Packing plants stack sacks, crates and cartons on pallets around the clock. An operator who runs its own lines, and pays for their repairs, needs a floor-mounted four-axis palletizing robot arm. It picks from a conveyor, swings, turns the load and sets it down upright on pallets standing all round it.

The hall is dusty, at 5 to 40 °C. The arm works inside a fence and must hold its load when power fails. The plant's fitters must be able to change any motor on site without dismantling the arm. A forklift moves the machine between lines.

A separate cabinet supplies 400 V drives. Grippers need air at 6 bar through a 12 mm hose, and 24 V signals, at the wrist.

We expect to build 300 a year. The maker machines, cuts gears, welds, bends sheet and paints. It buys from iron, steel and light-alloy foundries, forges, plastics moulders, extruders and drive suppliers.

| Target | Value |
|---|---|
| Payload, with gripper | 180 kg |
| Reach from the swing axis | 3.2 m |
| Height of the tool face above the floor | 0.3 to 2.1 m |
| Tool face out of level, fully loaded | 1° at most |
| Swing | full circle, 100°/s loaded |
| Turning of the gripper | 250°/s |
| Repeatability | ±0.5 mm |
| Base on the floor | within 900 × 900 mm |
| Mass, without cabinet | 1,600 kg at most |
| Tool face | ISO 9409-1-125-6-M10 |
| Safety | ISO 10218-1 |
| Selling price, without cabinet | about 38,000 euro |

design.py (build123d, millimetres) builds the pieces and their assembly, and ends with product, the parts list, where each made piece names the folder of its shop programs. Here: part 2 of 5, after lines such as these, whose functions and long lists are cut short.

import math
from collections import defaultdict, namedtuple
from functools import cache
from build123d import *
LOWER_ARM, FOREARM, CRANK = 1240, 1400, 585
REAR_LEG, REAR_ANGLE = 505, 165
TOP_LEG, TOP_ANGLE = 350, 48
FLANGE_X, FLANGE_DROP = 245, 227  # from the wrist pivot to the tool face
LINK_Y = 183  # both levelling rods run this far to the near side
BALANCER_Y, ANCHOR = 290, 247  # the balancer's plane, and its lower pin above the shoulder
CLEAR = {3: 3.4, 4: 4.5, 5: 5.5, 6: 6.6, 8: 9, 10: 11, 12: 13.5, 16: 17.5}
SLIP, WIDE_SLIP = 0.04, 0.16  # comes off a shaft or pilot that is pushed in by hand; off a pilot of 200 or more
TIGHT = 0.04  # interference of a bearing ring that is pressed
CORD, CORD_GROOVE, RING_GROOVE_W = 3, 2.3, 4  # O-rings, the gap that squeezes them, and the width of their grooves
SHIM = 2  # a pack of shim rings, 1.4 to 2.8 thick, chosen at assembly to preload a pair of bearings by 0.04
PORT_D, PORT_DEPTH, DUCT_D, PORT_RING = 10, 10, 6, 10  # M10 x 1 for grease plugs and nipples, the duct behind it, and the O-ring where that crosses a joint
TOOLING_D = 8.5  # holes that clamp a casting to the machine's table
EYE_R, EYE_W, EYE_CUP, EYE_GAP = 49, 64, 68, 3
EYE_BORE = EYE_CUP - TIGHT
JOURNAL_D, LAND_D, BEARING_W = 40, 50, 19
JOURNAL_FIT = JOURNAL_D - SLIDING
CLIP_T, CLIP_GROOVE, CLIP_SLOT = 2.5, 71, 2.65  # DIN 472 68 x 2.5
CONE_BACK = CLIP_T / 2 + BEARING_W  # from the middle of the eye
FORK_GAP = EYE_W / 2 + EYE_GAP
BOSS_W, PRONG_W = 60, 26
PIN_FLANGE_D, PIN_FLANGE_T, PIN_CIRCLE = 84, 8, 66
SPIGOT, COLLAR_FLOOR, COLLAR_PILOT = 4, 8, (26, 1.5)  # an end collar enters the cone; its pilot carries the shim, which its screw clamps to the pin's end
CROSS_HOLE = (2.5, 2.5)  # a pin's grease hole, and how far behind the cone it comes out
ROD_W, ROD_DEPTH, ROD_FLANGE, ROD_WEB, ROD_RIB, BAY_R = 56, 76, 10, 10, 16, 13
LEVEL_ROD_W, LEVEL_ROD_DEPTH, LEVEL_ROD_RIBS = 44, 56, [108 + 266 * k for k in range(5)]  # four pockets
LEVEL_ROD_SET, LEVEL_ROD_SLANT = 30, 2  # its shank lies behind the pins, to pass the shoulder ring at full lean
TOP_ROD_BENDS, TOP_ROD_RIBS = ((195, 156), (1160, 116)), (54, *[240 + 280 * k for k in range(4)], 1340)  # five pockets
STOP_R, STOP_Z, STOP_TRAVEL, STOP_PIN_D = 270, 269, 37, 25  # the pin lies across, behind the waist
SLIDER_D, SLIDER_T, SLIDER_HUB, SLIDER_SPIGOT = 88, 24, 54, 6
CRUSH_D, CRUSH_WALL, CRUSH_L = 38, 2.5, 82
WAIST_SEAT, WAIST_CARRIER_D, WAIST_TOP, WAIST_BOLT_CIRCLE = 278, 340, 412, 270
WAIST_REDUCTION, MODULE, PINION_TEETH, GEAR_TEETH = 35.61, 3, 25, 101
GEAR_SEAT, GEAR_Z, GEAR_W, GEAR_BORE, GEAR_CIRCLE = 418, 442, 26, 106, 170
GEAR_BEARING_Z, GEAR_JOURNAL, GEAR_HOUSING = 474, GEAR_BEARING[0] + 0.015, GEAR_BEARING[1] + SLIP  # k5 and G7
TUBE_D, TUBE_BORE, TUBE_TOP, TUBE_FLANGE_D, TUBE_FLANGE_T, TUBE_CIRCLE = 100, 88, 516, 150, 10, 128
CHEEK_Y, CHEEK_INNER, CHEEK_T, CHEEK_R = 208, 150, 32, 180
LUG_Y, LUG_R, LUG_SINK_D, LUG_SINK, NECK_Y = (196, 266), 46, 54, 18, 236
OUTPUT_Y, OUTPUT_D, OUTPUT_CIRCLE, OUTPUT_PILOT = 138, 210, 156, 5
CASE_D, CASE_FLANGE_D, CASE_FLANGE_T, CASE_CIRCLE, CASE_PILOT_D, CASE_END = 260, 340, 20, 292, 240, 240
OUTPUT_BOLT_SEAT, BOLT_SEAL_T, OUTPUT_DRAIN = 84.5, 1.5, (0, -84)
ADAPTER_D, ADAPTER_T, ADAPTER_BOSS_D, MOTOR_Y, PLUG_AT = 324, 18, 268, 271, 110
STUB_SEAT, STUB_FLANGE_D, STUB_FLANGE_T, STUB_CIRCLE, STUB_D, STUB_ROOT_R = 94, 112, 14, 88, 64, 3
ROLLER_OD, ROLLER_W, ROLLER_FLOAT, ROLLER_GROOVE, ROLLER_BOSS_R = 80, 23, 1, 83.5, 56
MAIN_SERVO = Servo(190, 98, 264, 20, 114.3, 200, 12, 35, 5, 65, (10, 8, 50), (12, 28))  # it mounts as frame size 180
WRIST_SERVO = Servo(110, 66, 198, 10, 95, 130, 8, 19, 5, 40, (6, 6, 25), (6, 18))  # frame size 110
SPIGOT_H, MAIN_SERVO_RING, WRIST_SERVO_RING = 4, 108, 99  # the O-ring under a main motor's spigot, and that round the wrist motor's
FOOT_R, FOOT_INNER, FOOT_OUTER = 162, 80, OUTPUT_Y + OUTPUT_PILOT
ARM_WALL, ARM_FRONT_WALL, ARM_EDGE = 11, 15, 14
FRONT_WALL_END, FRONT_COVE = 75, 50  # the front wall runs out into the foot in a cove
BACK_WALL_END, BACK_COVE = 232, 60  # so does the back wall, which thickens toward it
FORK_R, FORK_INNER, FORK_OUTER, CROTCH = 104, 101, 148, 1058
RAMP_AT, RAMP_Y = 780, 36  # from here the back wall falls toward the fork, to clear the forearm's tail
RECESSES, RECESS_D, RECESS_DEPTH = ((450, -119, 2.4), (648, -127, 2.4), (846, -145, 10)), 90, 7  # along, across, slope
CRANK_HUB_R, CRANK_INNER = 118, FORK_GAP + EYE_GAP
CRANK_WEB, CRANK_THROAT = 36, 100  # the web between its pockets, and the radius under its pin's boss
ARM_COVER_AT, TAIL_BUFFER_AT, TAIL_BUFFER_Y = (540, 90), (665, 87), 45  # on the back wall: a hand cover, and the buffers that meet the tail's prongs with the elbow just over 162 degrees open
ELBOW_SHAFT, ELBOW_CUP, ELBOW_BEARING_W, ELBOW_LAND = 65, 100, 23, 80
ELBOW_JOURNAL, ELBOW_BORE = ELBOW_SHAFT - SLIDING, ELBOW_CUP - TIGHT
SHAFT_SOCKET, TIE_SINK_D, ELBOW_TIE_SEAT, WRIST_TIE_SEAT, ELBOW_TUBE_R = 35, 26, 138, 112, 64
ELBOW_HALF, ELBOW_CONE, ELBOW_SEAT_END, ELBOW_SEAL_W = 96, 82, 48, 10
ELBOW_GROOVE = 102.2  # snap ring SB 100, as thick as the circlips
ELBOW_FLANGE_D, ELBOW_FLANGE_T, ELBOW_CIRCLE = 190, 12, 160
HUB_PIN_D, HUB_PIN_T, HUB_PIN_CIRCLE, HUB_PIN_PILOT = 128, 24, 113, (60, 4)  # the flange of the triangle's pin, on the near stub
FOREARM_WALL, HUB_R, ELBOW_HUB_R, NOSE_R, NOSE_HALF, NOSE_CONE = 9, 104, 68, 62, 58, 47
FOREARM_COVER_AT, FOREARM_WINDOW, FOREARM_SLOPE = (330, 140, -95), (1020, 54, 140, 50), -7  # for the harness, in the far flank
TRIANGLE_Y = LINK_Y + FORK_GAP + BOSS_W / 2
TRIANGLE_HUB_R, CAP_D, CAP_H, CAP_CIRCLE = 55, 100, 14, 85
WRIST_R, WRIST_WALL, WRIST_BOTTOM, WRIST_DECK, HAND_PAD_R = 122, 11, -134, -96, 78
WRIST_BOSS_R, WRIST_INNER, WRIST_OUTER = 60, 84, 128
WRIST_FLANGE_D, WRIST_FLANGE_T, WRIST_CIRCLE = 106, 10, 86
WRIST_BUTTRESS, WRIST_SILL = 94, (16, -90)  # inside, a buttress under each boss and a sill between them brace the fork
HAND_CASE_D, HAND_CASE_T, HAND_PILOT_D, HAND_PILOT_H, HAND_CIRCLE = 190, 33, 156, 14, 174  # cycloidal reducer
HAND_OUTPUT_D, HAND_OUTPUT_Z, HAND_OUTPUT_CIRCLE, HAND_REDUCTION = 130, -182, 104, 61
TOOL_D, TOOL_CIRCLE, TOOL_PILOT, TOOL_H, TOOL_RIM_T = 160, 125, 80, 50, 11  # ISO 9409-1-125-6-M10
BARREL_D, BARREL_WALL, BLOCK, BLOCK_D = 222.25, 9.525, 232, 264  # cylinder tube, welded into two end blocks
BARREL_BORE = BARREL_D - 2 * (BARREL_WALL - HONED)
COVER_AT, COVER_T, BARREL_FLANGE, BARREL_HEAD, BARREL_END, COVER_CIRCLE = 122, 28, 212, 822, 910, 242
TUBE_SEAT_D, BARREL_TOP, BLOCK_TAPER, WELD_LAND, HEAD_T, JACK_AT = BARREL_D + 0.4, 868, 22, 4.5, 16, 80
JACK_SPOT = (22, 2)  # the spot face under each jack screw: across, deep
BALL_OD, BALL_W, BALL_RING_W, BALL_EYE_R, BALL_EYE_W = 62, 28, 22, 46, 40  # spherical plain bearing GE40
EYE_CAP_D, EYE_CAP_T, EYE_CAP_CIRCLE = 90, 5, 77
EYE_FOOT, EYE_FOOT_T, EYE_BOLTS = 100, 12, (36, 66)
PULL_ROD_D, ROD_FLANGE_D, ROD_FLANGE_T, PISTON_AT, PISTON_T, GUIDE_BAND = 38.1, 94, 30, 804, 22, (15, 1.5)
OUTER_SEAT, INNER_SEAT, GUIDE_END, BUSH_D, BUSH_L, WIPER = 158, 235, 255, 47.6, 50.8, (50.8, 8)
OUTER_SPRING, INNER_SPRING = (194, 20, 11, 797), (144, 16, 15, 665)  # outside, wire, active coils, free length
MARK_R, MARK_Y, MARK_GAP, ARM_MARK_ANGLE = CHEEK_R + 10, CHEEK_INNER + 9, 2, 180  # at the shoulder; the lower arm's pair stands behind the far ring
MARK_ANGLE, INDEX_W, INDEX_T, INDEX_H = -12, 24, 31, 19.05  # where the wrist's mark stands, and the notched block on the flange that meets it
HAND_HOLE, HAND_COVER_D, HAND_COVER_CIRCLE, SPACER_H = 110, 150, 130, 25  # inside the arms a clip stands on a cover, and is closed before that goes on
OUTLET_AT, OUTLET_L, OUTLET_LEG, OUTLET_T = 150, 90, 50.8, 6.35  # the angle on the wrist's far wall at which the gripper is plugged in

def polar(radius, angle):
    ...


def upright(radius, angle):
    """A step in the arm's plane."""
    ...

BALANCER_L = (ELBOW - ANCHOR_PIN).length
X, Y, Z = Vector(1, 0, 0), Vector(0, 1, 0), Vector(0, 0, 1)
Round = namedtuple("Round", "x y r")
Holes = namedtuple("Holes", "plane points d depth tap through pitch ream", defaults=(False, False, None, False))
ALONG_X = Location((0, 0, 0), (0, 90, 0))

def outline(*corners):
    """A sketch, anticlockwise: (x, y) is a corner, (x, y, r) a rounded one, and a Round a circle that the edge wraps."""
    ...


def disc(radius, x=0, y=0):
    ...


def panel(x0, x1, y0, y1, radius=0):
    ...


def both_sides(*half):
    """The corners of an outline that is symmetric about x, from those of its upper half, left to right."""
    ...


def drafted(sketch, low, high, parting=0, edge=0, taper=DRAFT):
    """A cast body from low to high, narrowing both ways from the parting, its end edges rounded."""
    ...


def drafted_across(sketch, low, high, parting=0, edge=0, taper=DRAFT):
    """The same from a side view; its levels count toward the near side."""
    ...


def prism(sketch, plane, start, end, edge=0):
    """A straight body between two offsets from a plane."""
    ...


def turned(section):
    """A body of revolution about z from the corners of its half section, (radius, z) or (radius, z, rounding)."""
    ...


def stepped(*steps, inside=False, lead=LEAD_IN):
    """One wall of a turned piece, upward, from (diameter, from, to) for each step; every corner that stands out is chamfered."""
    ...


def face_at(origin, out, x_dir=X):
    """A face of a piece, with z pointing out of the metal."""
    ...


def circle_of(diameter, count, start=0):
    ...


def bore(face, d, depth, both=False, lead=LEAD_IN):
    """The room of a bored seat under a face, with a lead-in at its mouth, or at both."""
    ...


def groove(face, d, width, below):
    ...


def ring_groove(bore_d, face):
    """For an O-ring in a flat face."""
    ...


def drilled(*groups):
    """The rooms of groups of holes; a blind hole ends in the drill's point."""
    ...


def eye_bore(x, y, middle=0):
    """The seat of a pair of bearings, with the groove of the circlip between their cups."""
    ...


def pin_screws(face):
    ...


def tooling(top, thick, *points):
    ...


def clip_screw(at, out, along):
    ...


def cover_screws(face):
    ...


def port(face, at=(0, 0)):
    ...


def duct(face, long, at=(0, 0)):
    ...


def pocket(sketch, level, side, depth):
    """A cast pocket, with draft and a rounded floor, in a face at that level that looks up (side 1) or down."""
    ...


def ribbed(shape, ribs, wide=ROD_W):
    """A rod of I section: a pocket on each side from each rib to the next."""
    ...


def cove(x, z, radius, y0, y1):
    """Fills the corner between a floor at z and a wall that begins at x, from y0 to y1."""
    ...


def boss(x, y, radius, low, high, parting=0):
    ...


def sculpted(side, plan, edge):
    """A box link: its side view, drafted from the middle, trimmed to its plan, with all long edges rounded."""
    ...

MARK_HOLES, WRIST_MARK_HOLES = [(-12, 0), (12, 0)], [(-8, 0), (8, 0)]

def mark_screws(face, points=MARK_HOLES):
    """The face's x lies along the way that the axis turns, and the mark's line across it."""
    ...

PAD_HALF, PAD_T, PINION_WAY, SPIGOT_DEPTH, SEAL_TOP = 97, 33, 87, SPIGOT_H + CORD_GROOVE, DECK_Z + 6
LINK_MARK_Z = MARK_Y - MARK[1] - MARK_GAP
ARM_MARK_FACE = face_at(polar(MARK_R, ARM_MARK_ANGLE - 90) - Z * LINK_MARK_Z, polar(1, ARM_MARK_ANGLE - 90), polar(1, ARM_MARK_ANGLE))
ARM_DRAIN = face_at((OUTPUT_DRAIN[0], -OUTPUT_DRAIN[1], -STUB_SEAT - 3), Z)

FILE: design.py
ARM_HOLES = {
    "near stub": Holes(face_at((LOWER_ARM, 0, FORK_OUTER), Z), circle_of(ELBOW_CIRCLE, 12, 15), 10, 22, tap=True),
    "far stub": Holes(face_at((LOWER_ARM, 0, -FORK_OUTER), -Z), circle_of(ELBOW_CIRCLE, 12, 15), 10, 22, tap=True),
    "output bolts": Holes(face_at((0, 0, -OUTPUT_Y), -Z), circle_of(OUTPUT_CIRCLE, 12, 15), 16, 27, tap=True),
    "mark": mark_screws(ARM_MARK_FACE),
    "drain": duct(ARM_DRAIN, OUTPUT_Y - STUB_SEAT - 3),
    "grease outlet": port(ARM_DRAIN),
    "crank stub": Holes(face_at((0, 0, -STUB_SEAT), Z), circle_of(STUB_CIRCLE, 6), 10, 20, tap=True),
    "foot tooling": tooling(-STUB_SEAT - 3, FOOT_OUTER - STUB_SEAT - 3, (-100, -72), (-100, 72)),
    "fork tooling": tooling(FORK_OUTER - 3, 2 * FORK_OUTER - 6, (1130, -70), (1130, 55)),
    "clip": clip_screw((172, 42, -FOOT_INNER), Z, X),
    "cover": cover_screws(face_at(ARM_COVER_AT, Y)),
    "buffers": Holes(face_at(TAIL_BUFFER_AT, Y), [(0, -TAIL_BUFFER_Y), (0, TAIL_BUFFER_Y)], 8, 16, tap=True, through=True),
}


def recess_face(along, across, slope):
    return face_at((along, across, 0), polar(1, -90 - slope), Z)


@cache
def arm_outside(stock=0):
    side = outline(Round(0, 0, FOOT_R), (252, -FOOT_R, 16), (272, -112, 22), (770, -131, 400), (970, -167, 40), Round(LOWER_ARM, 0, FORK_R), (1045, 90, 400), (770, 82, 900), (360, 90, 500), (215, 108, 120))
    half = FORK_OUTER - 3
    plan = outline((-200, -FOOT_OUTER), (150, -FOOT_OUTER, 200), (360, -113, 400), (770, -113, 300), (1045, -half, 300), (1400, -half), (1400, half), (1045, half, 300), (770, 113, 300), (360, 113, 400), (240, 122, 400), (-200, 122))
    with BuildPart() as arm:
        add(sculpted(side, plan, ARM_EDGE))
        add(boss(LOWER_ARM, 0, ELBOW_FLANGE_D / 2 + 1, -FORK_OUTER - stock, FORK_OUTER + stock))
        add(drafted(outline((88, -150), (170, -236, 4), (250, -150)), -48, 48, edge=3))  # meets the buffers just past full lean
        pad = outline((984, -150), (994, -184, 4), (1052, -177, 4), (CROTCH - 2, -130))  # stops the folded forearm
        add(drafted(pad, -90, 90) & prism(outline((-190, -62), (-150, -88), (-120, -88), (-120, 88), (-150, 88), (-190, 62)), Plane.YZ, 950, 1100))
        add([prism(disc(HAND_COVER_D / 2 + 2), ARM_HOLES["cover"].plane, -10, 0), prism(panel(-26, 26, -TAIL_BUFFER_Y - 26, TAIL_BUFFER_Y + 26, 20), ARM_HOLES["buffers"].plane, -8, 0)])
        add(prism(panel(FOOT_R - 12, MARK_R, -22, 22, 3), Plane.XY, -FOOT_OUTER, 24 - FOOT_OUTER).rotate(Axis.Z, ARM_MARK_ANGLE - 90))
    return arm.part


@cache
def arm_rooms(stock=0):
    """The box section, the open foot and the fork's gap."""
    front, back = ARM_FRONT_WALL, ARM_WALL
    side = outline((200, -112 + front), (272, -112 + front), (770, -131 + front, 300), (970, -167 + front, 30), (1030, -150 + front, 12), (1020, RAMP_Y + 4 - back, 12), (RAMP_AT - 10, 82 - back), (360, 90 - back), (200, 90 - back))
    plan = outline((150, -FOOT_INNER), (235, -FOOT_INNER), (330, back - 113), (770, back - 113), (1045, back - FORK_OUTER + 3), (1045, FORK_OUTER - 3 - back), (770, 113 - back), (330, 113 - back), (235, 84), (150, 84))
    with BuildPart() as room:
        add(sculpted(side, plan, 0))
        add(prism(panel(-105, 20, -60, 60, 20), Plane.YZ, 1000, 1100))  # cable way
        add(prism(disc(HAND_HOLE / 2), ARM_HOLES["cover"].plane, -25, 20))
        add(prism(outline((CROTCH, -250), (1400, -250), (1400, 200), (RAMP_AT, 200), (RAMP_AT, 84), (CROTCH - 12, RAMP_Y)), Plane.XY, -FORK_INNER, FORK_INNER, edge=10))
    with BuildPart() as foot:
        add(prism(outline((-200, -200), (FRONT_WALL_END, -200), (FRONT_WALL_END, -140), (215, -140, 20), (238, 200), (-200, 200)), Plane.XY, -FOOT_INNER, 50))
        add(prism(outline((-200, -200), (-2, -200), (-2, -140), (146, -140, 25), (146, -10), (238, 70), (238, 200), (-200, 200)), Plane.XY, 49, 170))
        add(prism(panel(160, 237, -146, 200), Plane.XY, 103, 170))
        add([cove(FRONT_WALL_END, -FOOT_INNER, FRONT_COVE, -200, -140), cove(BACK_WALL_END, -FOOT_INNER, BACK_COVE, 88 - back, 200)], mode=Mode.SUBTRACT)
        add(turned([(STUB_FLANGE_D / 2 + 2, -FOOT_INNER + 11), (STUB_FLANGE_D / 2 + 2, -STUB_SEAT - 3), (FOOT_R - 24, -STUB_SEAT - 3), (FOOT_R - 10, -FOOT_INNER + 11)]))
        add(prism(disc(STUB_FLANGE_D / 2 + 3), Plane.XY, stock - STUB_SEAT, -FOOT_INNER + 2))
        for along, across in ((170, -92), (170, -10)):
            add(prism(panel(along - 20, along + 38, across - 12, across + 12, 4), Plane.XY, 95, 119), mode=Mode.SUBTRACT)  # ribs in the near flank
        add(prism(outline((212, 62, 4), (245, 50), (245, 104), (212, 94, 4)), Plane.XY, 102, 119, edge=3), mode=Mode.SUBTRACT)  # and a lug behind them
    return [room.part, foot.part, *[prism(disc(RECESS_D / 2), recess_face(*at), -RECESS_DEPTH, 15, edge=2) for at in RECESSES]]


@cache
def make_lower_arm():
    with BuildPart() as arm:
        add(arm_outside())
        add(arm_rooms(), mode=Mode.SUBTRACT)
        for side in (1, -1):
            add(bore(face_at((LOWER_ARM, 0, side * FORK_OUTER), Z * side), ELBOW_LAND, FORK_OUTER - FORK_INNER + 1), mode=Mode.SUBTRACT)
        add(bore(face_at((0, 0, -FOOT_OUTER), -Z), OUTPUT_D, OUTPUT_PILOT), mode=Mode.SUBTRACT)
        add(bore(face_at((0, 0, -STUB_SEAT), Z), JOURNAL_D, OUTPUT_Y - STUB_SEAT + 1), mode=Mode.SUBTRACT)
        add(drilled(*ARM_HOLES.values()), mode=Mode.SUBTRACT)
    return arm.part


# ---- Crank: x from the shoulder to its pin, bowed toward +y to clear the lower arm
CRANK_PARTING = FORK_GAP + BOSS_W / 2
CRANK_EYE, CRANK_SEALS = 64, (CRANK_INNER + 1, 106)  # the bearing's middle, and where the seals begin
CRANK_DRAIN = face_at((*OUTPUT_DRAIN, 90), -Z)
CRANK_NIPPLE = face_at(polar(CRANK_HUB_R - 0.5, 120) + Z * 100, polar(1, 120), Z)
ROLLER_CLIP = (ROLLER_W + CLIP_T) / 2 + ROLLER_FLOAT
CRANK_HOLES = {
    "mark": mark_screws(face_at((-MARK_R, 0, LINK_MARK_Z), -X, Y)),
    "drain": duct(CRANK_DRAIN, OUTPUT_Y - CRANK_DRAIN.origin.Z),
    "grease outlet": port(CRANK_DRAIN),
    "duct": duct(CRANK_NIPPLE, CRANK_HUB_R - ROLLER_OD / 2),
    "nipple": port(CRANK_NIPPLE),
    "output bolts": Holes(face_at((0, 0, OUTPUT_Y), Z), circle_of(OUTPUT_CIRCLE, 12, 15), 16, 27, tap=True),
    "pin": pin_screws(face_at((CRANK, 0, FORK_GAP + BOSS_W), Z)),
    "tooling": tooling(CRANK_PARTING + CRANK_WEB / 2, CRANK_WEB, (175, 75), (470, 53)),
    "hub tooling": tooling(OUTPUT_Y, OUTPUT_Y - 90, (-OUTPUT_CIRCLE / 2, 0)),
}


@cache
def crank_outside(stock=0):
    low, high = CRANK_INNER + 3, FORK_GAP + BOSS_W - 3
    shape = outline(Round(0, 0, CRANK_HUB_R - 4), (210, 5, 120), (490, 5, CRANK_THROAT), (565, -188, 8), (668, -104, 6), Round(CRANK, 0, EYE_R + 4), (300, 128, 500))
    bay = outline((150, 45, 14), (510, 28, 14), (510, 58, 12), (300, 108, 300), (130, 102, 14))
    with BuildPart() as crank:
        add(drafted(shape, low, high, CRANK_PARTING, edge=4))
        add([pocket(bay, level, side, abs(level - CRANK_PARTING) - CRANK_WEB / 2) for level, side in ((high, 1), (low, -1))], mode=Mode.SUBTRACT)
        add(drafted(disc(CRANK_HUB_R), CRANK_PARTING - 20, FOOT_OUTER, CRANK_PARTING, edge=3))
        add(prism(outline((-MARK_R, -22, 3), (8 - CRANK_HUB_R, -30), (8 - CRANK_HUB_R, 30), (-MARK_R, 22, 3)), Plane.XY, FOOT_OUTER - 16, FOOT_OUTER))  # the finger that carries its zero mark
        add(boss(0, 0, ROLLER_BOSS_R, CRANK_INNER - stock, CRANK_PARTING + 5, CRANK_PARTING))
        add(boss(CRANK, 0, EYE_R, FORK_GAP, FORK_GAP + BOSS_W + stock, CRANK_PARTING))
        add(turned([(ROLLER_BOSS_R + 1, low - 1), (ROLLER_BOSS_R + 4, 84), (ROLLER_BOSS_R + 10, 90), (CRANK_HUB_R - 26, 90), (CRANK_HUB_R - 20, 84), (CRANK_HUB_R - 17, low - 1)]), mode=Mode.SUBTRACT)
    return crank.part


@cache
def make_crank():
    with BuildPart() as crank:
        add(crank_outside())
        add(bore(face_at((0, 0, FOOT_OUTER), Z), OUTPUT_D, OUTPUT_PILOT), mode=Mode.SUBTRACT)
        add(bore(face_at((0, 0, OUTPUT_Y), Z), ROLLER_OD, OUTPUT_Y - CRANK_INNER, both=True), mode=Mode.SUBTRACT)
        add([groove(face_at((0, 0, CRANK_EYE), Z), ROLLER_GROOVE, CLIP_SLOT, way * ROLLER_CLIP) for way in (1, -1)], mode=Mode.SUBTRACT)
        add(bore(CRANK_HOLES["pin"].plane, LAND_D, BOSS_W + 1), mode=Mode.SUBTRACT)
        add(drilled(*CRANK_HOLES.values()), mode=Mode.SUBTRACT)
    return crank.part


# ---- Rods: x from pin to pin
def on_shank(along, back=0):
    """A point of the level rod's shank, so far behind its middle line."""
    return along, LEVEL_ROD_SET + along * math.tan(math.radians(LEVEL_ROD_SLANT)) + back


CLEVIS_HALF = FORK_GAP + PRONG_W
DRIVE_ROD_HOLES = {"tooling": tooling(ROD_WEB / 2, ROD_WEB, (205, 42), (1075, 52))}
LEVEL_ROD_HOLES = {"pin": pin_screws(face_at((0, 0, CLEVIS_HALF), Z)), "tooling": tooling(ROD_WEB / 2, ROD_WEB, on_shank(160), on_shank(1120))}
TOP_ROD_HOLES = {"pin": pin_screws(face_at((FOREARM, 0, BOSS_W / 2), Z)), "tooling": tooling(ROD_WEB / 2, ROD_WEB, (100, 80), (1295, 51))}


@cache
def drive_rod_outside(stock=0):
    shape = outline(Round(0, 0, EYE_R - 3), (150, -8, 200), (1060, -2, 250), Round(LOWER_ARM, 0, EYE_R - 3), (1095, 116, 120), (135, 92, 120))
    with BuildPart() as rod:
        add(ribbed(shape, (165, 485, 790, 1120)))
        for x in (0, LOWER_ARM):
            add(boss(x, 0, EYE_R, -EYE_W / 2 - stock, EYE_W / 2 + stock))
    return rod.part


@cache
def make_drive_rod():
    with BuildPart() as rod:
        add(drive_rod_outside())
        add(eye_bore(0, 0) + eye_bore(LOWER_ARM, 0), mode=Mode.SUBTRACT)
        add(drilled(*DRIVE_ROD_HOLES.values()), mode=Mode.SUBTRACT)
    return rod.part


@cache
def level_rod_outside(stock=0):
    half, neck = LEVEL_ROD_DEPTH / 2, LEVEL_ROD_RIBS[0] + 6
    shank = outline(on_shank(70, -half), (*on_shank(LOWER_ARM - 85, -half), 40), Round(LOWER_ARM, 0, EYE_R - 3), (*on_shank(LOWER_ARM - 45, half), 70), on_shank(70, half))
    clevis = outline(Round(0, 0, EYE_R - 3), on_shank(neck, -half - 1), on_shank(neck, half + 1), (*on_shank(45, half + 1), 100))
    plan = outline(*both_sides((-60, CLEVIS_HALF - 3), (80, CLEVIS_HALF - 3, 25), (100, LEVEL_ROD_W / 2 + 2, 12), (neck - 1, LEVEL_ROD_W / 2 - 4)))
    with BuildPart() as rod:
        add(ribbed(shank, LEVEL_ROD_RIBS, LEVEL_ROD_W))
        add(sculpted(clevis, plan, 0))
        add(boss(0, 0, EYE_R, -CLEVIS_HALF - stock, CLEVIS_HALF + stock))
        add(boss(LOWER_ARM, 0, EYE_R, -EYE_W / 2 - stock, EYE_W / 2 + stock))
    return rod.part


def level_rod_gap():
    return prism(panel(-90, 74, -FORK_GAP, FORK_GAP, 14), Plane.XZ, -75, 75)


@cache
def make_level_rod():
    with BuildPart() as rod:
        add(level_rod_outside())
        add(level_rod_gap(), mode=Mode.SUBTRACT)
        add([bore(LEVEL_ROD_HOLES["pin"].plane, LAND_D, 2 * CLEVIS_HALF, both=True), *eye_bore(LOWER_ARM, 0)], mode=Mode.SUBTRACT)
        add(drilled(*LEVEL_ROD_HOLES.values()), mode=Mode.SUBTRACT)
    return rod.part


@cache
def top_rod_outside(stock=0):
    half, (rear, front) = ROD_DEPTH / 2, TOP_ROD_BENDS
    shape = outline(Round(0, 0, half + 2), (rear[0] + 11, rear[1] - half, 120), (front[0] - 8, front[1] - half, 80), Round(FOREARM, 0, half + 2), (front[0] + 8, front[1] + half, 120), (rear[0] - 11, rear[1] + half, 140))
    with BuildPart() as rod:
        add(ribbed(shape, TOP_ROD_RIBS))
        add(boss(0, 0, EYE_R, -EYE_W / 2 - stock, EYE_W / 2 + stock))
        add(boss(FOREARM, 0, EYE_R, -BOSS_W / 2 - stock, BOSS_W / 2 + stock))
    return rod.part


@cache
def make_top_rod():
    with BuildPart() as rod:
        add(top_rod_outside())
        add([*eye_bore(0, 0), bore(TOP_ROD_HOLES["pin"].plane, LAND_D, BOSS_W, both=True)], mode=Mode.SUBTRACT)
        add(drilled(*TOP_ROD_HOLES.values()), mode=Mode.SUBTRACT)
    return rod.part


# ---- Triangle: the elbow at the origin, its rear leg along -x
TRIANGLE_PINS = [(-REAR_LEG, 0), tuple(polar(TOP_LEG, 180 - REAR_ANGLE + TOP_ANGLE))[:2]]
TRIANGLE_EYE, TRIANGLE_WEB = (EYE_W - BOSS_W) / 2, 14
WINDOW_RIM = ((-365, 32, 5), (-12, 32), (104, 262, 8), (-165, 104, 400))
TRIANGLE_WINDOW = ((-262, 52, 12), (-24, 52, 12), (57, 213, 9), (-148, 93, 240))
TOP_PIN_RIM, TOP_PIN_SINK = face_at((*TRIANGLE_PINS[1], BOSS_W / 2 + PIN_FLANGE_T), Z), PIN_FLANGE_D + 2  # the top pin's flange is sunk in a rim
TRIANGLE_HOLES = {
    "rear pin": pin_screws(face_at((*TRIANGLE_PINS[0], BOSS_W / 2), Z)),
    "top pin": pin_screws(face_at((*TRIANGLE_PINS[1], BOSS_W / 2), Z)),
    "cap": Holes(face_at((0, 0, TRIANGLE_EYE + EYE_W / 2), Z), circle_of(CAP_CIRCLE, 4), 6, 14, tap=True),
    "tooling": tooling(TRIANGLE_WEB / 2, TRIANGLE_WEB, (-405, 2), (-95, 0), (118, 227)),
}

@cache
def triangle_outside(stock=0):
    rear, top = TRIANGLE_PINS
    half = BOSS_W / 2 - 2
    shape = outline(Round(*rear, EYE_R - 3), Round(0, 0, TRIANGLE_HUB_R - 4), Round(*top, EYE_R - 3), (-215, 122, 620))
    with BuildSketch() as bay:
        add(shape)
        offset(amount=-ROD_FLANGE)
        for at, radius in ((rear, EYE_R + 14), (top, EYE_R + 8), ((0, 0), TRIANGLE_HUB_R + 8)):
            add(disc(radius, *at), mode=Mode.SUBTRACT)
        fillet([v for v in bay.vertices() if not -400 < v.X < 20 or v.Y < 0], 9)
    with BuildPart() as triangle:
        add(drafted(shape, -half, half, edge=3))
        for side in (1, -1):
            add(pocket(bay.sketch, side * half, side, half - TRIANGLE_WEB / 2), mode=Mode.SUBTRACT)
        add(drafted(outline(*WINDOW_RIM), 1 - half, half - 1, edge=2, taper=3))
        add(drafted(outline(*TRIANGLE_WINDOW), -half, half, taper=-2), mode=Mode.SUBTRACT)
        for at, high in zip(TRIANGLE_PINS, (BOSS_W / 2 + stock, TOP_PIN_RIM.origin.Z)):
            add(boss(*at, EYE_R, -BOSS_W / 2 - stock, high))
        add(boss(0, 0, TRIANGLE_HUB_R, -BOSS_W / 2 - stock, TRIANGLE_EYE + EYE_W / 2 + stock))
    return triangle.part


@cache
def make_triangle():
    with BuildPart() as triangle:
        add(triangle_outside())
        add([*eye_bore(0, 0, TRIANGLE_EYE), prism(disc(TOP_PIN_SINK / 2), TOP_PIN_RIM, -PIN_FLANGE_T, 1)], mode=Mode.SUBTRACT)
        add([bore(face_at((*at, BOSS_W / 2), Z), LAND_D, BOSS_W, both=True) for at in TRIANGLE_PINS], mode=Mode.SUBTRACT)
        add(drilled(*TRIANGLE_HOLES.values()), mode=Mode.SUBTRACT)
    return triangle.part


# ---- Forearm: x from the elbow to the wrist, the tail behind
ELBOW_NIPPLE, NOSE_NIPPLE = face_at(polar(ELBOW_TUBE_R + 3, -120) + Z * 20, polar(1, -120), Z), face_at((FOREARM, -NOSE_R - 1, 0), -Y)
FOREARM_HOLES = {
    "pin": pin_screws(face_at((-CRANK, 0, CLEVIS_HALF), Z)),
    "tooling": tooling(ELBOW_HALF - 3, 2 * ELBOW_HALF - 6, (-495, 25), (-70, 65), (1300, 0)),
    "elbow duct": duct(ELBOW_NIPPLE, ELBOW_TUBE_R + 1 - ELBOW_CUP / 2),
    "elbow nipple": port(ELBOW_NIPPLE),
    "nose duct": duct(NOSE_NIPPLE, NOSE_R + 1 - EYE_CUP / 2),
    "nose nipple": port(NOSE_NIPPLE),
    "cover": cover_screws(face_at(FOREARM_COVER_AT, -Z, polar(1, FOREARM_SLOPE))),
    "outer clip": clip_screw((1180, 52, -71), -Z, polar(1, FOREARM_SLOPE)),
}
ELBOW_CLIP = ELBOW_CONE - ELBOW_BEARING_W - CLIP_T / 2
NOSE_CLIP = NOSE_CONE - BEARING_W - CLIP_T / 2
FOREARM_HUBS = ((0, ELBOW_BORE, ELBOW_HALF, ELBOW_CLIP, ELBOW_GROOVE), (FOREARM, EYE_BORE, NOSE_HALF, NOSE_CLIP, CLIP_GROOVE))


def forearm_plan(inset=0):
    tail, middle, nose = CLEVIS_HALF - 3 - inset, ELBOW_HALF - 3 - inset, NOSE_HALF - 3 - inset
    return outline(*both_sides((-700, tail), (-500, tail, 300), (-230, middle, 300), (260, middle, 900), (1320, nose, 900), (1500, nose)))


@cache
def forearm_outside(stock=0):
    side = outline(Round(-CRANK, 0, EYE_R + 7), (-175, -8, 110), Round(0, 0, HUB_R), (135, 52, 95), Round(FOREARM, 0, NOSE_R), (220, 260, 150), (-90, 222, 400))
    with BuildPart() as forearm:
        add(sculpted(side, forearm_plan(), 16))
        for x, radius, half in ((-CRANK, EYE_R - 2, CLEVIS_HALF), (0, ELBOW_HUB_R, ELBOW_HALF), (FOREARM, EYE_R, NOSE_HALF)):
            add(boss(x, 0, radius, -half - stock, half + stock))
        for x, y in ((380, 233), (780, 166)):
            add(drafted(panel(-50, 50, -8, 4, 2), -35, 35).moved(Location((x, y, 0), (0, 0, -9.5))))  # pads for a user's valves
        add(boss(*tuple((clip := FOREARM_HOLES["outer clip"].plane.origin))[:2], 13, clip.Z, 0))
        add(boss(*FOREARM_COVER_AT[:2], HAND_COVER_D / 2 + 4, FOREARM_COVER_AT[2], 0))
        add(prism(panel(-9, 9, -9, 9, 3), NOSE_NIPPLE, -6, 0))
    return forearm.part


def forearm_openings(more=0):
    along, across, long, wide = FOREARM_WINDOW
    with BuildSketch() as window:
        with Locations((along, across)):
            SlotOverall(long + 2 * more, wide + 2 * more, rotation=FOREARM_SLOPE)
    return [disc(HAND_HOLE / 2 + more, *FOREARM_COVER_AT[:2]), window.sketch]


@cache
def forearm_rooms():
    wall = FOREARM_WALL
    side = outline((-420, -28, 10), (-160, 6, 120), Round(0, 0, HUB_R - wall - 3), (125, 52 + wall + 3, 105), (FOREARM, wall + 2 - NOSE_R, 10), (FOREARM, NOSE_R - wall - 2, 10), (220, 259 - wall - 1, 140), (-88, 221 - wall - 1, 390), (-420, 99, 10))
    with BuildPart() as room:
        add(sculpted(side, forearm_plan(wall), 0))
        add(prism(outline((0, 0), (-128, -62), (-70, -135), (70, -135), (128, -40)), Plane.XY, -32, 32, edge=8))  # cable slot under the hub
        add([prism(opening, Plane.XY, -ELBOW_HALF, 0) for opening in forearm_openings()])
        # each hub is a tube from flank to flank, which shuts both bearings and their grease off from this room
        add([prism(disc(ELBOW_TUBE_R), Plane.XY, -100, 100), prism(disc(NOSE_R - 8, FOREARM), Plane.XY, -100, 100)], mode=Mode.SUBTRACT)
        add(prism(disc(10), ELBOW_NIPPLE, -8, 0), mode=Mode.SUBTRACT)
    grease_room = prism(disc(ELBOW_CUP / 2 + 2), Plane.XY, -ELBOW_SEAT_END, ELBOW_SEAT_END)
    return [room.part, grease_room, prism(panel(-700, -435, -FORK_GAP, FORK_GAP, 14), Plane.XZ, -140, 100)]


@cache
def make_forearm():
    with BuildPart() as forearm:
        add(forearm_outside())
        add(forearm_rooms(), mode=Mode.SUBTRACT)
        add(bore(FOREARM_HOLES["pin"].plane, LAND_D, 2 * CLEVIS_HALF, both=True), mode=Mode.SUBTRACT)
        for x, d, half, clip, groove_d in FOREARM_HUBS:
            face = face_at((x, 0, half), Z)
            add([bore(face, d, 2 * half, both=True), groove(face, groove_d, CLIP_SLOT, half - clip), groove(face, groove_d, CLIP_SLOT, half + clip)], mode=Mode.SUBTRACT)
        add(drilled(*FOREARM_HOLES.values()), mode=Mode.SUBTRACT)
    return forearm.part


# ---- Wrist housing: upright, the pivot at the origin
EAR = upright(TOP_LEG, TOP_ANGLE)
EAR_Y = LINK_Y - BOSS_W / 2 - FORK_GAP
EAR_FACE = face_at(EAR - Y * (EAR_Y + EYE_W / 2), -Y)
HAND_SEAT, HAND_PAD = face_at((FLANGE_X, 0, WRIST_BOTTOM), -Z), face_at((FLANGE_X, 0, WRIST_DECK), Z)
HAND_PILOT_DEPTH = HAND_PILOT_H + CORD_GROOVE
WRIST_MARK_FACE = face_at(Vector(FLANGE_X, 0, WRIST_BOTTOM + 20) + polar(WRIST_R + 4, MARK_ANGLE), polar(1, MARK_ANGLE), polar(1, MARK_ANGLE + 90))
WRIST_MARK_DROP = WRIST_MARK_FACE.origin.Z + FLANGE_DROP - TOOL_H + TOOL_RIM_T - INDEX_H - MARK_GAP  # from its screws down to the index block
OUTLET_CORNER, OUTLET_SCREWS = Vector(OUTLET_AT, WRIST_R, WRIST_BOTTOM + 3), [(x, -36) for x in (12, OUTLET_L - 12)]
WRIST_HOLES = {
    "near stub": Holes(face_at((0, -WRIST_OUTER, 0), -Y), circle_of(WRIST_CIRCLE, 4, 30), 8, 18, tap=True),
    "far stub": Holes(face_at((0, WRIST_OUTER, 0), Y), circle_of(WRIST_CIRCLE, 4, 30), 8, 18, tap=True),
    "case screws": Holes(HAND_SEAT, circle_of(HAND_CIRCLE, 12, 15), 8, 19, tap=True),
    "motor screws": Holes(HAND_PAD, circle_of(WRIST_SERVO.circle, 4, 45), 8, 12, tap=True),
    "grease": Holes(HAND_PAD, circle_of(136, 2), 10, WRIST_DECK - WRIST_BOTTOM - HAND_PILOT_DEPTH, tap=True, through=True, pitch=1),
    "mark": mark_screws(WRIST_MARK_FACE, WRIST_MARK_HOLES),
    "clip": clip_screw((112, WRIST_R + 9, 24), Y, X),
    "outlet": Holes(face_at(OUTLET_CORNER, Y), OUTLET_SCREWS, 6, WRIST_WALL, tap=True, through=True),
    "top": Holes(face_at((323, -77, 254), Z), [(0, 0)], 8, 12, tap=True),
    "near tooling": Holes(face_at((0, -WRIST_R, 0), -Y), [(70, -72), (132, -72)], TOOLING_D, WRIST_WALL, through=True),
    "far tooling": Holes(face_at((0, WRIST_R, 0), Y), [(70, 72), (132, 72)], TOOLING_D, WRIST_WALL, through=True),
    "drain": Holes(face_at((0, 0, WRIST_BOTTOM + 3), -Z), [(70, 0)], 8, WRIST_WALL + 2, through=True),
}


def wrist_plan(inset=0):
    return outline((-80, inset - WRIST_R), Round(FLANGE_X, 0, WRIST_R - inset), (-80, WRIST_R - inset))


def wrist_room():
    """Open at the back and the top."""
    return prism(wrist_plan(WRIST_WALL), Plane.XY, WRIST_BOTTOM + WRIST_WALL + 5, 400, edge=8)


@cache
def wrist_outside(stock=0):
    """It is drafted from the middle plane outward, and what stands on the walls inside is drafted from them."""
    floor, ear, wall = WRIST_BOTTOM + 3, (EAR.X, EAR.Z), WRIST_R - WRIST_WALL
    side = outline((16, floor), (400, floor), (400, 205), Round(*ear, EYE_R - 2), Round(0, 0, WRIST_BOSS_R - 2), (16, -85, 10))
    buttress = outline((0, floor), (58, floor), (58, -10), (-20, -45))
    blend = turned([(0, wall - 30), (EYE_R + 50, wall - 30), (EYE_R + 26, wall + 2), (EYE_R + 2, WRIST_R + 6, 20), (EYE_R - 3, EAR_Y + EYE_W / 2 - 4), (0, EAR_Y + EYE_W / 2 - 4)])
    with BuildPart() as wrist:
        add([prism(wrist_plan(), Plane.XY, floor - 1, 340), blend.moved(face_at(EAR, -Y).location)])
        add(wrist_room(), mode=Mode.SUBTRACT)
        add([drafted_across(buttress, way * WRIST_BUTTRESS, way * (WRIST_R - 2), way * (WRIST_R - 2)) for way in (1, -1)])
        add(prism(panel(0, 18 + WRIST_SILL[0], floor + 6, WRIST_SILL[1], 4), Plane.XZ, 2 - WRIST_R, WRIST_R - 2))
        add(drafted(panel(FLANGE_X - 30, FLANGE_X + 30, -wall - 4, wall + 4), floor + 6, WRIST_DECK - 8, floor + 6))  # ties the reducer's seat to both walls
        add(drafted_across(side, -160, 160), mode=Mode.INTERSECT)
        add(prism(outline((-104, 345), (-104, 285), (-54, 215, 80), (104, 52), (140, 50), (140, 345)), Plane.YZ, -90, 400), mode=Mode.SUBTRACT)  # it slopes down to the far side
        front = outline((-87, -51, 20), (25, -51, 20), (25, 92, 25), (-87, 216, 22))
        add(drafted(front, FLANGE_X + 30, FLANGE_X + WRIST_R + 5, FLANGE_X + WRIST_R + 5).moved(Plane.YZ.location), mode=Mode.SUBTRACT)
        plug_way = panel(FLANGE_X - 37, FLANGE_X + 37, 35, 110, 9)  # the motor's plugs come off through it
        for way, window in ((1, outline(Round(122, 10, 50), Round(186, 84, 53))), (-1, disc(49, 208, -28)), (-1, plug_way)):
            add(drafted_across(window, way * 90, way * 140, way * 140, taper=2), mode=Mode.SUBTRACT)
        # ribs up to the ear, inside and outside
        add(drafted_across(panel(0, TOP_LEG, 34, 48, 4).rotate(Axis.Z, TOP_ANGLE - 1), WRIST_INNER + 4, wall + 1, wall + 1))
        add(drafted_across(outline((20, 14), (TOP_LEG - 20, 4), (TOP_LEG - 20, 42), (20, 52)), wall + 2, WRIST_OUTER - 1, wall + 2, edge=2).rotate(Axis.Y, -TOP_ANGLE))
        add([drafted_across(disc(WRIST_BOSS_R), way * WRIST_INNER, way * (WRIST_OUTER + stock), way * wall) for way in (1, -1)])
        add(drafted_across(disc(EYE_R, *ear), EAR_Y - EYE_W / 2 - stock, EAR_Y + EYE_W / 2 + stock, wall))
        add([drafted(disc(12), -12, 0, -12, taper=3).moved(WRIST_HOLES["clip"].plane.location), prism(disc(10.5), WRIST_HOLES["top"].plane, -30, 0)])
        add(drafted(disc(HAND_CASE_D / 2 + 6, FLANGE_X), WRIST_BOTTOM - stock, WRIST_DECK - 6, floor + 6))
        add(drafted(disc(HAND_PAD_R, FLANGE_X), WRIST_DECK - 10, WRIST_DECK + stock, WRIST_DECK - 10))
        add(prism(panel(-17, 17, -17, 15, 3), WRIST_MARK_FACE, -17, 0))
    return wrist.part


@cache
def make_wrist_housing():
    with BuildPart() as wrist:
        add(wrist_outside())
        for side in (1, -1):
            add(bore(face_at(Y * side * WRIST_OUTER, Y * side), EYE_BORE, WRIST_OUTER - WRIST_INNER + 1), mode=Mode.SUBTRACT)
        add([bore(EAR_FACE, EYE_BORE, EYE_W, both=True), groove(EAR_FACE, CLIP_GROOVE, CLIP_SLOT, EYE_W / 2)], mode=Mode.SUBTRACT)
        add([bore(HAND_SEAT, HAND_PILOT_D, HAND_PILOT_DEPTH), bore(HAND_PAD, WRIST_SERVO.spigot, 30), ring_groove(WRIST_SERVO_RING, HAND_PAD)], mode=Mode.SUBTRACT)
        add(drilled(*WRIST_HOLES.values()), mode=Mode.SUBTRACT)
    return wrist.part


# ---- Balancer barrel and rod eye: x from the lower pin to the upper
BARREL_AT = COVER_AT + COVER_T
COVER_BOLTS = [tuple(polar(COVER_CIRCLE / 2, corner + off))[:2] for corner in range(45, 360, 90) for off in (-11, 11)]
HEAD_MOUTH = face_at((BARREL_HEAD, 0, 0), -X, Y)


def cap_screws(x):
    return Holes(face_at((x, 0, BALL_EYE_W / 2), Z), circle_of(EYE_CAP_CIRCLE, 4, 45), 6, 14, tap=True)


# Two M12 x 120 screws in the jack holes bear on the piston and take the springs' force off the pins, to fit or remove the balancer; short screws close the holes.
HEAD_HOLES = {"cap": cap_screws(BALANCER_L), "jacks": Holes(face_at((BARREL_END - JACK_SPOT[1], 0, 0), X, Y), [(-JACK_AT, 0), (JACK_AT, 0)], 12, HEAD_T - JACK_SPOT[1], tap=True, through=True)}
EYE_HOLES = {"cap": cap_screws(0), "foot": Holes(face_at((EYE_FOOT, 0, 0), -X, Y), [(i * EYE_BOLTS[0] / 2, j * EYE_BOLTS[1] / 2) for i in (1, -1) for j in (1, -1)], CLEAR[8], EYE_FOOT_T, through=True)}


def ball_seat(x):
    """A spherical bearing is pressed in from the outer side, down to a shoulder, and a cap holds it there."""
    face = face_at((x, 0, BALL_EYE_W / 2), Z)
    return [bore(face, BALL_OD - TIGHT, (BALL_EYE_W + BALL_RING_W) / 2), bore(face, BALL_OD - 6, BALL_EYE_W + 1)]


@cache
def head_outside(stock=0):
    mouth, block, half = TUBE_SEAT_D / 2 + WELD_LAND, BLOCK_D / 2, BALL_EYE_W / 2 - 2
    bay = outline((BARREL_END + 6, -42, 9), (BALANCER_L - BALL_EYE_R - 6, -16, 9), (BALANCER_L - BALL_EYE_R - 6, 16, 9), (BARREL_END + 6, 42, 9))  # between two ribs that run up to the eye
    with BuildPart() as head:
        add(turned([(0, BARREL_HEAD), (mouth, BARREL_HEAD), (block, BARREL_HEAD + BLOCK_TAPER), (block, BARREL_END + 5), (0, BARREL_END + 5)]).moved(ALONG_X))
        add(drafted(panel(BARREL_HEAD - 20, BARREL_END, -BLOCK / 2 - 1, BLOCK / 2 + 1), -BLOCK / 2, BLOCK / 2), mode=Mode.INTERSECT)
        add(drafted(outline((BARREL_END - 8, -58), Round(BALANCER_L, 0, BALL_EYE_R - 2), (BARREL_END - 8, 58)), -half, half, edge=3))
        add([pocket(bay, side * half, side, 9) for side in (1, -1)], mode=Mode.SUBTRACT)
        add(boss(BALANCER_L, 0, BALL_EYE_R, -BALL_EYE_W / 2, BALL_EYE_W / 2 + stock))
    return head.part


def head_room():
    r, floor = BARREL_BORE / 2 + 1, BARREL_END - HEAD_T
    return turned([(0, BARREL_HEAD - 10), (r, BARREL_HEAD - 10), (r, floor, 8), (0, floor)]).moved(ALONG_X)


@cache
def rod_eye_outside(stock=0):
    with BuildPart() as eye:
        add(drafted(outline(Round(0, 0, BALL_EYE_R - 2), (EYE_FOOT + 2, -26), (EYE_FOOT + 2, 26)), 2 - BALL_EYE_W / 2, BALL_EYE_W / 2 - 2, edge=3))
        add(boss(0, 0, BALL_EYE_R, -BALL_EYE_W / 2, BALL_EYE_W / 2 + stock))
        add(prism(panel(-30, 30, -42, 42, 12), Plane.YZ, EYE_FOOT, EYE_FOOT + EYE_FOOT_T + stock))
    return eye.part


@cache
def make_rod_eye():
    with BuildPart() as eye:
        add(rod_eye_outside())
        add([*ball_seat(0), *drilled(*EYE_HOLES.values())], mode=Mode.SUBTRACT)
    return eye.part


@cache
def make_barrel_head():
    with BuildPart() as head:
        add(head_outside())
        add([head_room(), bore(HEAD_MOUTH, TUBE_SEAT_D, BARREL_TOP - BARREL_HEAD), *ball_seat(BALANCER_L)], mode=Mode.SUBTRACT)
        add([prism(disc(JACK_SPOT[0] / 2, *at), HEAD_HOLES["jacks"].plane, 0, JACK_SPOT[1] + 1) for at in HEAD_HOLES["jacks"].points], mode=Mode.SUBTRACT)
        add(drilled(*HEAD_HOLES.values()), mode=Mode.SUBTRACT)
    return head.part


# ======================================================================== turned pieces
# Each is an outer wall, an inner wall (or none) and its holes, about z. Its root is an inside corner of the outer wall that is rounded: (radius, z, rounding).

Turning = namedtuple("Turning", "outside inside holes root", defaults=(None, (), ()))
JOURNAL_END = 2 * CONE_BACK - SPIGOT - SHIM  # a journal's length under a pair of cones
BALL_JOURNAL, ROLLER_JOURNAL = BALL_W - SPIGOT - SHIM, ROLLER_W - SPIGOT - SHIM  # these get no shim: the collar clamps the rings


def top_at(z):
    return face_at((0, 0, z), Z)


def bottom_at(z):
    return face_at((0, 0, z), -Z)


def end_thread(face):
    return Holes(face, [(0, 0)], 12, 24, tap=True)


def flange_holes(thick, circle, count, screw, start=0):
    return Holes(top_at(thick), circle_of(circle, count, start), CLEAR[screw], thick, through=True)


def jack_holes(thick, circle, start):
    return Holes(top_at(thick), circle_of(circle, 2, start), 6, thick, tap=True, through=True)


def pin(shoulder, greased=False):
    """Its flange stands on z = 0; the land passes the boss and the seal, and the journal takes the cones. Grease comes out between that seal and the first cone."""
    end, (small, behind) = -shoulder - JOURNAL_END, CROSS_HOLE
    holes = [flange_holes(PIN_FLANGE_T, PIN_CIRCLE, 4, 6, 45), jack_holes(PIN_FLANGE_T, PIN_CIRCLE, 90), end_thread(bottom_at(end))]
    if greased:
        cross = face_at(((LAND_D - SLIP) / 2, 0, behind - shoulder), X, Z)
        holes += [Holes(top_at(PIN_FLANGE_T), [(0, 0)], 8, PIN_FLANGE_T + shoulder - behind + 1), port(top_at(PIN_FLANGE_T)), Holes(cross, [(0, 0)], small, LAND_D / 2 - 3, through=True)]
    return Turning(stepped((JOURNAL_FIT, end, -shoulder), (LAND_D - SLIP, -shoulder, 0), (PIN_FLANGE_D, 0, PIN_FLANGE_T)), None, holes)


def collar(length):
    """It bears on a cone at z = 0."""
    pilot, end = COLLAR_PILOT[0] - SLIP, SPIGOT + COLLAR_PILOT[1]
    return Turning(stepped((LAND_D - SLIP, -length, 0), (JOURNAL_D - SLIP, 0, SPIGOT), (pilot, SPIGOT, end)), stepped((22, -length, -COLLAR_FLOOR), (CLEAR[12], -COLLAR_FLOOR, end), inside=True, lead=0.5))


def tie_thread(z):
    return Holes(bottom_at(z), [(0, 0)], 16, 30, tap=True)


def shimmed(land, *steps):
    """The steps of a stub whose land leaves room for a shim."""
    d, start, end = land
    return (d, start + SHIM, end), *steps


# The stubs' flanges stand on z = 0, and their lands bear on the cones. The stub into which the shaft slides has two shims:
# that on the cone makes up the fork's width and sets the preload, and that in the socket takes the tie screw's force.
ELBOW_STUB_END, WRIST_STUB_END = ELBOW_CONE - FORK_OUTER, NOSE_CONE - WRIST_OUTER
ELBOW_FLOOR, WRIST_FLOOR = ELBOW_STUB_END + SHAFT_SOCKET, WRIST_STUB_END + SHAFT_SOCKET
ELBOW_STUB = ((ELBOW_LAND - SLIP, ELBOW_STUB_END, 0), (ELBOW_FLANGE_D, 0, ELBOW_FLANGE_T))
ELBOW_STUB_HOLES = (flange_holes(ELBOW_FLANGE_T, ELBOW_CIRCLE, 12, 10, 15), jack_holes(ELBOW_FLANGE_T, ELBOW_CIRCLE, 0))
WRIST_LAND = ((LAND_D - SLIP, WRIST_STUB_END, NOSE_HALF + EYE_GAP - WRIST_OUTER), (EYE_BORE - SLIP, NOSE_HALF + EYE_GAP - WRIST_OUTER, 0), (WRIST_FLANGE_D, 0, WRIST_FLANGE_T))
WRIST_STUB_HOLES = (flange_holes(WRIST_FLANGE_T, WRIST_CIRCLE, 4, 8, 30), jack_holes(WRIST_FLANGE_T, WRIST_CIRCLE, 75))
ELBOW_SHAFT_L, WRIST_SHAFT_END = 2 * (ELBOW_CONE + SHAFT_SOCKET) - SHIM, SHIM - WRIST_OUTER - NOSE_CONE - SHAFT_SOCKET
TRIANGLE_CONE = TRIANGLE_Y + TRIANGLE_EYE - CONE_BACK - FORK_OUTER - ELBOW_FLANGE_T
BALL_SHOULDER = BALANCER_Y - BALL_W / 2
BALL_SPACER, LUG_SEAT = BALL_SHOULDER - LUG_Y[1], LUG_Y[1] - LUG_Y[0] - LUG_SINK - SPIGOT - SHIM
FAR_SHOULDER = BALL_SHOULDER - FORK_OUTER
INDEX_FACE = face_at(polar(HAND_CASE_D / 2, MARK_ANGLE) + Z * (TOOL_H - TOOL_RIM_T / 2), polar(1, MARK_ANGLE), Z)
CRANK_SHOULDER = STUB_SEAT + CRANK_EYE - ROLLER_W / 2
ADAPTER_H, ADAPTER_BORE = MOTOR_Y - CHEEK_Y - CASE_FLANGE_T, 96
ADAPTER_ROOM = CASE_END - CHEEK_Y - CASE_FLANGE_T + 1.5
TOOL_SEAT = FLANGE_DROP + HAND_OUTPUT_Z
GEAR_TOP, GEAR_HUB, GEAR_PILOT = GEAR_Z + GEAR_W - GEAR_SEAT, 190, 130
PINION_H, PINION_W, PINION_CAP_T = MAIN_SERVO.reach - MAIN_SERVO.shoulder + 2, 30, 8
ROD_SOCKET, PISTON_STEP, PISTON_NOSE, PISTON_SEAT = 3, 24, 10, 4
PULL_ROD_AT = EYE_FOOT + EYE_FOOT_T + ROD_FLANGE_T - ROD_SOCKET
PULL_ROD_L = PISTON_AT - PISTON_STEP - PULL_ROD_AT
COVER_RECESS, CAP_RECESS = 60, 10
BUSH_AT = COVER_RECESS + WIPER[1]

LONG_PIN = pin(BOSS_W + FORK_GAP - CONE_BACK)  # the top rod's lightly loaded eyes are packed for life
GREASED_PIN = pin(BOSS_W + FORK_GAP - CONE_BACK, greased=True)
SHORT_PIN = pin(CLEVIS_HALF - CONE_BACK, greased=True)
BALANCER_PIN = Turning(
    stepped((JOURNAL_D - SLIP, -LUG_SEAT, 0), (LAND_D, 0, BALL_SPACER), (JOURNAL_FIT, BALL_SPACER, BALL_SPACER + BALL_JOURNAL)),
    None, (end_thread(bottom_at(-LUG_SEAT)), end_thread(top_at(BALL_SPACER + BALL_JOURNAL))))
END_COLLAR, END_SLEEVE = collar(FORK_GAP - CONE_BACK), collar(CLEVIS_HALF - CONE_BACK)
NEAR_STUB = Turning(
    stepped(*shimmed(*ELBOW_STUB)),
    stepped((ELBOW_SHAFT, ELBOW_STUB_END + SHIM, ELBOW_FLOOR), (CLEAR[16], ELBOW_FLOOR, ELBOW_TIE_SEAT - FORK_OUTER), (TIE_SINK_D, ELBOW_TIE_SEAT - FORK_OUTER, ELBOW_FLANGE_T - HUB_PIN_PILOT[1] - 1),
            (HUB_PIN_PILOT[0], ELBOW_FLANGE_T - HUB_PIN_PILOT[1] - 1, ELBOW_FLANGE_T), inside=True),
    (*ELBOW_STUB_HOLES, Holes(top_at(ELBOW_FLANGE_T), circle_of(HUB_PIN_CIRCLE, 6), 8, ELBOW_FLANGE_T, tap=True, through=True)))
FAR_STUB = Turning(
    stepped(*ELBOW_STUB, (110, ELBOW_FLANGE_T, 24), (64, 24, FAR_SHOULDER - 10), (LAND_D, FAR_SHOULDER - 10, FAR_SHOULDER), (JOURNAL_FIT, FAR_SHOULDER, FAR_SHOULDER + BALL_JOURNAL)),
    stepped((ELBOW_JOURNAL - TIGHT, ELBOW_STUB_END, ELBOW_FLOOR), (0, ELBOW_FLOOR, FAR_SHOULDER + BALL_JOURNAL), inside=True),
    (*ELBOW_STUB_HOLES, tie_thread(ELBOW_FLOOR), end_thread(top_at(FAR_SHOULDER + BALL_JOURNAL))))
ELBOW_SHAFT_PIECE = Turning(stepped((ELBOW_JOURNAL, 0, ELBOW_SHAFT_L)), stepped((24, 0, ELBOW_SHAFT_L), inside=True))
TRIANGLE_PIN = Turning(
    stepped((HUB_PIN_PILOT[0] - SLIP, -HUB_PIN_PILOT[1], 0), (HUB_PIN_D, 0, HUB_PIN_T), (96, HUB_PIN_T, 46), (LAND_D - SLIP, 46, TRIANGLE_CONE), (JOURNAL_FIT, TRIANGLE_CONE, TRIANGLE_CONE + JOURNAL_END)),
    None, (flange_holes(HUB_PIN_T, HUB_PIN_CIRCLE, 6, 8), end_thread(top_at(TRIANGLE_CONE + JOURNAL_END))))
WRIST_STUB = Turning(
    stepped((JOURNAL_FIT, WRIST_SHAFT_END, WRIST_STUB_END), *WRIST_LAND),
    None, (*WRIST_STUB_HOLES, tie_thread(WRIST_SHAFT_END), Holes(top_at(WRIST_FLANGE_T), [(0, 0)], 8, 12, tap=True)))
WRIST_SLEEVE = Turning(
    stepped(*shimmed(*WRIST_LAND)),
    stepped((JOURNAL_D, WRIST_STUB_END + SHIM, WRIST_FLOOR), (CLEAR[16], WRIST_FLOOR, WRIST_TIE_SEAT - WRIST_OUTER), (TIE_SINK_D, WRIST_TIE_SEAT - WRIST_OUTER, WRIST_FLANGE_T), inside=True), WRIST_STUB_HOLES)
CRANK_STUB = Turning(
    stepped((JOURNAL_D - SLIP, -8, 0), (STUB_FLANGE_D, 0, STUB_FLANGE_T), (STUB_D, STUB_FLANGE_T, STUB_SEAT + FORK_GAP), (LAND_D - SLIP, STUB_SEAT + FORK_GAP, CRANK_SHOULDER), (JOURNAL_FIT, CRANK_SHOULDER, CRANK_SHOULDER + ROLLER_JOURNAL)),
    None, (flange_holes(STUB_FLANGE_T, STUB_CIRCLE, 6, 10), end_thread(top_at(CRANK_SHOULDER + ROLLER_JOURNAL))), (STUB_D / 2, STUB_FLANGE_T, STUB_ROOT_R))
CRUSH_BORE, SLIDER_END = CRUSH_D - 2 * CRUSH_WALL, SLIDER_HUB / 2 + SLIDER_SPIGOT
CRUSH_TUBE = Turning(stepped((CRUSH_D, 0, CRUSH_L), lead=0.3), stepped((CRUSH_BORE, 0, CRUSH_L), inside=True, lead=0.3))
STOP_SLIDER = Turning(
    stepped((CRUSH_BORE + 2 * TIGHT, -SLIDER_END, -SLIDER_HUB / 2), (CRUSH_D + 2, -SLIDER_HUB / 2, -SLIDER_T / 2), (SLIDER_D, -SLIDER_T / 2, SLIDER_T / 2),
            (CRUSH_D + 2, SLIDER_T / 2, SLIDER_HUB / 2), (CRUSH_BORE + 2 * TIGHT, SLIDER_HUB / 2, SLIDER_END)),
    stepped((STOP_PIN_D + 0.2, -SLIDER_END, SLIDER_END), inside=True))
EYE_CAP = Turning(
    stepped((BALL_OD - 0.2, (BALL_RING_W - BALL_EYE_W) / 2, 0), (EYE_CAP_D, 0, EYE_CAP_T), lead=0.5),
    stepped((BALL_OD - 8, (BALL_RING_W - BALL_EYE_W) / 2, EYE_CAP_T), inside=True, lead=0.5), (flange_holes(EYE_CAP_T, EYE_CAP_CIRCLE, 4, 6, 45),))

HUB_CAP = Turning(
    stepped((EYE_BORE - SLIP, -5, 0), (CAP_D, 0, CAP_H - 4), (70, CAP_H - 4, CAP_H), (28, CAP_H, CAP_H + 4)),
    stepped((56, -5, CAP_RECESS), (0, CAP_RECESS, CAP_H + 4), inside=True),
    (flange_holes(CAP_H - 4, CAP_CIRCLE, 4, 6), Holes(top_at(CAP_H + 4), [(0, 0)], PORT_D, CAP_H + 4 - CAP_RECESS, tap=True, through=True, pitch=1)))
MOTOR_ADAPTER = Turning(
    stepped((ADAPTER_D, 0, ADAPTER_T), (ADAPTER_BOSS_D, ADAPTER_T, ADAPTER_H), lead=2),
    stepped((CASE_PILOT_D, 0, ADAPTER_ROOM), (ADAPTER_BORE, ADAPTER_ROOM, ADAPTER_H - SPIGOT_DEPTH), (MAIN_SERVO.spigot, ADAPTER_H - SPIGOT_DEPTH, ADAPTER_H), inside=True),
    (flange_holes(ADAPTER_T, CASE_CIRCLE, 16, 12),
     Holes(top_at(ADAPTER_H), circle_of(MAIN_SERVO.circle, 4, 45), 12, 18, tap=True),
     Holes(top_at(ADAPTER_H), [(0, PLUG_AT), (0, -PLUG_AT)], 10, ADAPTER_H - ADAPTER_ROOM, tap=True, through=True, pitch=1)))
TOOL_FLANGE = Turning(
    stepped((TOOL_D, 0, TOOL_H - TOOL_RIM_T), (HAND_CASE_D, TOOL_H - TOOL_RIM_T, TOOL_H)),
    stepped((TOOL_PILOT, 0, 10), (50, 10, TOOL_SEAT), (HAND_OUTPUT_D, TOOL_SEAT, TOOL_H), inside=True),
    (Holes(bottom_at(0), circle_of(TOOL_CIRCLE, 6, 30), 10, 16, tap=True),
     Holes(bottom_at(0), circle_of(TOOL_CIRCLE, 1), 9.6, 14),
     Holes(bottom_at(0), circle_of(HAND_OUTPUT_CIRCLE, 6, 15), CLEAR[10], TOOL_SEAT, through=True),
     Holes(INDEX_FACE, [(0, 0)], 4, 11, tap=True)))
TOOL_NECK, TOOL_SINK, TOOL_DOWEL = (150, 27, TOOL_H - TOOL_RIM_T), (17.5, 20), (10, 12)  # the groove under the rim, the screws' counterbores, the dowel's seat
CENTRE_GEAR = Turning(
    stepped((GEAR_HUB, 0, GEAR_TOP - GEAR_W), (MODULE * (GEAR_TEETH + 2), GEAR_TOP - GEAR_W, GEAR_TOP), (130, GEAR_TOP, GEAR_BEARING_Z - GEAR_SEAT), (GEAR_JOURNAL, GEAR_BEARING_Z - GEAR_SEAT, GEAR_BEARING_Z - GEAR_SEAT + 15)),
    stepped((GEAR_PILOT, 0, 5), (GEAR_BORE, 5, GEAR_BEARING_Z - GEAR_SEAT + 15), inside=True),
    (flange_holes(GEAR_TOP, GEAR_CIRCLE, 6, 8),))
GEAR_SINK = (15, 10)
PINION = Turning(stepped((MODULE * (PINION_TEETH + 2), 0, PINION_W), (56, PINION_W, PINION_H)), stepped((MAIN_SERVO.shaft, 0, PINION_H), inside=True))
PINION_CAP = Turning(stepped((50, 0, PINION_CAP_T)), stepped((CLEAR[12], 0, PINION_CAP_T), inside=True, lead=0.5))
CABLE_TUBE = Turning(
    stepped((TUBE_FLANGE_D, -TUBE_FLANGE_T, 0), (GEAR_BORE - SLIP, 0, 12), (TUBE_D, 12, TUBE_TOP - WAIST_SEAT)),
    stepped((TUBE_BORE, -TUBE_FLANGE_T, TUBE_TOP - WAIST_SEAT), inside=True, lead=2),
    (Holes(top_at(0), circle_of(TUBE_CIRCLE, 4), CLEAR[6], TUBE_FLANGE_T, through=True),))
OUTER_GUIDE, INNER_GUIDE = (outside - 2 * wire - 4 for outside, wire, *_ in (OUTER_SPRING, INNER_SPRING))
